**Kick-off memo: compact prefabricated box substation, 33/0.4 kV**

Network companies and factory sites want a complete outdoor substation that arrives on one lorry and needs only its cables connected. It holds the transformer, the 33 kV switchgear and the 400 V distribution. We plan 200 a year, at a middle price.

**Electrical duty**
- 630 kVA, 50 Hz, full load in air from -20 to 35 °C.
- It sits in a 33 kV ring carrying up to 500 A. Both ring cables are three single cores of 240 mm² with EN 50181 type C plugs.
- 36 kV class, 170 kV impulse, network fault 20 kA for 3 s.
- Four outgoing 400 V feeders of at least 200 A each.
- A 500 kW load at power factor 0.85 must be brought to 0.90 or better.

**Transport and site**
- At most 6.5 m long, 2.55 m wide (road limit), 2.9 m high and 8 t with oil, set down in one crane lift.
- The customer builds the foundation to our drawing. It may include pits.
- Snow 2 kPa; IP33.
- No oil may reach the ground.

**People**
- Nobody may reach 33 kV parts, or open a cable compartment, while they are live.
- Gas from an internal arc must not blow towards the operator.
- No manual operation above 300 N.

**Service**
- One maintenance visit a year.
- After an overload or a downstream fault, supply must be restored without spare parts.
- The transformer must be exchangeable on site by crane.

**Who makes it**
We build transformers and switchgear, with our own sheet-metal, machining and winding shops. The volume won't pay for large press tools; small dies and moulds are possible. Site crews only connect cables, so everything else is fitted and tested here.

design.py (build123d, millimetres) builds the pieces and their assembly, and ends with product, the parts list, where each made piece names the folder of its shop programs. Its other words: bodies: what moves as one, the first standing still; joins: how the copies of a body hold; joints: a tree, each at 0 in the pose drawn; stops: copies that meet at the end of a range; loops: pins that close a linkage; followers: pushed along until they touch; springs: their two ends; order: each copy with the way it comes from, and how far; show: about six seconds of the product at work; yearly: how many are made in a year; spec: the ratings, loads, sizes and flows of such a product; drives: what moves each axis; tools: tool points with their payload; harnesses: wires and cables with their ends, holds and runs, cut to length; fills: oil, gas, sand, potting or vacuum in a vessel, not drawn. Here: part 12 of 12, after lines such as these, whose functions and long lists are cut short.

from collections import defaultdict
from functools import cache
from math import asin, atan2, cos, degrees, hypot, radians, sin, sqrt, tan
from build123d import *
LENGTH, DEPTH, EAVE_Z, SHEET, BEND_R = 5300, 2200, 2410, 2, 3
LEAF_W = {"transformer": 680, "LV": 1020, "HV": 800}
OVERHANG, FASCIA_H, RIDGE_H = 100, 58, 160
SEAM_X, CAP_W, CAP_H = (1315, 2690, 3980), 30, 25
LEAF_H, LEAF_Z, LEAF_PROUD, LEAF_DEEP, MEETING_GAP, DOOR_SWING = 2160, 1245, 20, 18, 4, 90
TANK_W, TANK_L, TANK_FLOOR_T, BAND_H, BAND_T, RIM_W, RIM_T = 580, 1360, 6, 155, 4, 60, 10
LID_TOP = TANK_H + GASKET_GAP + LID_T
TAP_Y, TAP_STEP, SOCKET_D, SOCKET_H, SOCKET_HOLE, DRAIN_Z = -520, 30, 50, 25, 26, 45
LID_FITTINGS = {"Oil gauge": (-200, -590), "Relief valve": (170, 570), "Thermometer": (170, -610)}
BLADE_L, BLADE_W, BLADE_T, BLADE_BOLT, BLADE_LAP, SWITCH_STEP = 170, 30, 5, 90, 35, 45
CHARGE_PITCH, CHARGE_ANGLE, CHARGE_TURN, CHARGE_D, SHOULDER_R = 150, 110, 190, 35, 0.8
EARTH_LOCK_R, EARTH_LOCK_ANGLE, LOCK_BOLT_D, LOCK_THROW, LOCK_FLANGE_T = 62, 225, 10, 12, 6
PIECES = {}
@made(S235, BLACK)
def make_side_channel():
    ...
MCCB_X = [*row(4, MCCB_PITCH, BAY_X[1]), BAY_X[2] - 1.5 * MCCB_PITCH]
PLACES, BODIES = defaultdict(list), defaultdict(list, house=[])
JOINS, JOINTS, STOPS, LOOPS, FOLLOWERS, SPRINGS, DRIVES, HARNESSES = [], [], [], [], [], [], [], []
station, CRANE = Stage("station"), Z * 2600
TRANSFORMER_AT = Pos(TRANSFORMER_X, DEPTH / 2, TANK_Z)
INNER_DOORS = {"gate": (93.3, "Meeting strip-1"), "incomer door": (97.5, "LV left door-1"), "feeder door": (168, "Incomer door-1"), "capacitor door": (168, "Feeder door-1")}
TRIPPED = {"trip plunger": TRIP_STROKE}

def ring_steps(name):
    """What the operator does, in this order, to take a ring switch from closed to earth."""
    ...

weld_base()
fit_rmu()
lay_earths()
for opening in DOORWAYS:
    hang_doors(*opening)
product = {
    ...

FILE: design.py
    "pieces": PIECES,
    "bodies": BODIES,
    "joins": JOINS,
    "joints": JOINTS,
    "stops": STOPS,
    "loops": LOOPS,
    "followers": FOLLOWERS,
    "springs": SPRINGS,
    "drives": DRIVES,
    "fills": [{"in": "Tank floor-1", "of": "mineral oil", "litres": 820}, {"in": "Gas tank floor-1", "of": "SF6 gas", "litres": 870}],
    # 33 kV, 11 A: from the ring through the ring switches, vacuum breaker and transformer switch, on HV cables L1 to L3, to the transformer.
    # 400 V, 909 A: from the transformer on bars 80 x 8 to the main breaker and the main bars; on taps 20 x 6 to five breakers of 250 A.
    # 400 V, 180 A: from the fifth of these on Capacitor feed to three step breakers; on Contactor leads and Capacitor leads to the capacitors, 60 A each.
    # 400/230 V, 6 A: from fuses of 50 A on the main bars, on Control supply, to the surge arrester, and by the comb to the small breakers:
    #   control breaker 1, L1 and N: Fan supply to the thermostat; Fan leads 1 and 2 to the fans, 0.4 A each; Transformer lamp lead.
    #   control breaker 2, L2 and N: Lamp supply to the aisle's lamp; HV lamp lead; Heater lead, 0.65 A.
    #   meter breaker, L1, L2, L3 and N: Meter loom to meter, controller and contactor coils, with the 5 A of the current transformers.
    # 230 V, 1 A: from a fuse of 6 A ahead of the main breaker, on Trip supply and Gate switch lead, through the gate switch to the main breaker's
    #   shunt trip and, on Intertrip lead, to the protection relay, which trips the 33 kV breaker.
    # Earth: tank, switchboard, neutral and the ring main unit's bar on 150 mm2 to the earth bar, the fans on 4 mm2; the arrester on 16 mm2 to its plate; each leaf on its braid to the frame.
    # In the transformer: Line leads (11 A) and Delta links (6.4 A) join the HV windings; Tap leads go to the tap switch; Core earth ties the core to its clamp.
    # Protection needs no supply: the current sensor feeds the relay on Sensor lead, and the relay's 24 V pulse goes on Trip coil lead to the breaker's latch.
    # 0.1 mA a phase: from the screens in each way's bushings on Indicator leads to its board. The HV cables' screens, at both ends, and the HV arresters are earthed on 16 mm2.
    "harnesses": HARNESSES,
    "order": station.steps,
    "show": [
        {"move": {**{f"{room} front flap": 80 for room in LEAF_W}, "fan 1": 360, "fan 2": 360}, "seconds": 0.5},
        {"move": {f"{room} front handle": 90 for room in LEAF_W}, "seconds": 0.5},
        {"move": {**{f"{room} front right door": DOOR_SWING for room in LEAF_W}, **{f"{room} front flap": 0 for room in LEAF_W}}, "seconds": 1.2},
        {"move": {f"{room} front left door": DOOR_SWING for room in LEAF_W}, "seconds": 1.2},
        {"move": TRIPPED, "seconds": 0.2},
        {"move": {"breaker": 2 * SWITCH_STEP}, "seconds": 0.3},
        {"move": {"transformer switch": 2 * SWITCH_STEP, **ring_steps("ring switch 1")[0], **ring_steps("ring switch 2")[0], "charging shaft": CHARGE_TURN}, "seconds": 0.6},
        {"move": {"earth lock": LOCK_THROW}, "seconds": 0.2},
        {"move": {f"{door} latch": 90 for door in INNER_DOORS}, "seconds": 0.3},
        {"move": {**{door: 85 for door in INNER_DOORS}, **ring_steps("ring switch 2")[1]}, "seconds": 1.2},
        {"move": {"tap switch": 30, **{f"feeder {k + 1}": 40 for k in range(len(MCCB_X))}, **ring_steps("ring switch 2")[2]}, "seconds": 0.6},
    ],
    "spec": {
        "size": [LENGTH + 2 * OVERHANG, DEPTH + 2 * OVERHANG, EAVE_Z + RIDGE_H + CAP_H],
        "grams": 6500000,
        "volts": 33000, "amps": 11, "hz": 50, "ka": 20, "bil_kv": 170, "watts_lost": 8000, "cooling": "ONAN", "ip": "IP33", "hot": {"Room heater-1": 60},
        "mates": [["Cone bushing-1", "cone C"], ["Screened bushing-5", "cone C"], ["Screened bushing-8", "cone C"], ["DIN rail-1", "DIN rail"], ["Control breaker-1", "DIN foot"],
                  ["Terminal flag-1", "bar end 80"], ["Tank lid-1", "tank hole 1/1250"], ["Capacitor door-1", "cutout 96"], ["Energy meter-1", "meter 96"], ["Earth lug-1", "lug M12"]],
        "loads": [{"in": "Gas tank floor-1", "bar": 0.4}, {"on": "Second roof sheet-1", "newtons": 8250}, {"joint": "charging shaft", "newton_metres": 120}],  # gas, snow, the operator
        "flows": [{"of": "mineral oil", "bar": 0.35, "bore": 18, "in": station.within(TRANSFORMER_AT).point(*LID_FITTINGS["Oil gauge"], LID_TOP + 200),
                   "out": station.within(TRANSFORMER_AT).point(0, -TANK_L / 2 - BAND_T - SOCKET_H - 20, DRAIN_Z)}],
        "swap": {"pull": [0, 0, 1], "grip": "Lid beam-1", "release": "bolts", "live": False, "tools": True},
    },
}
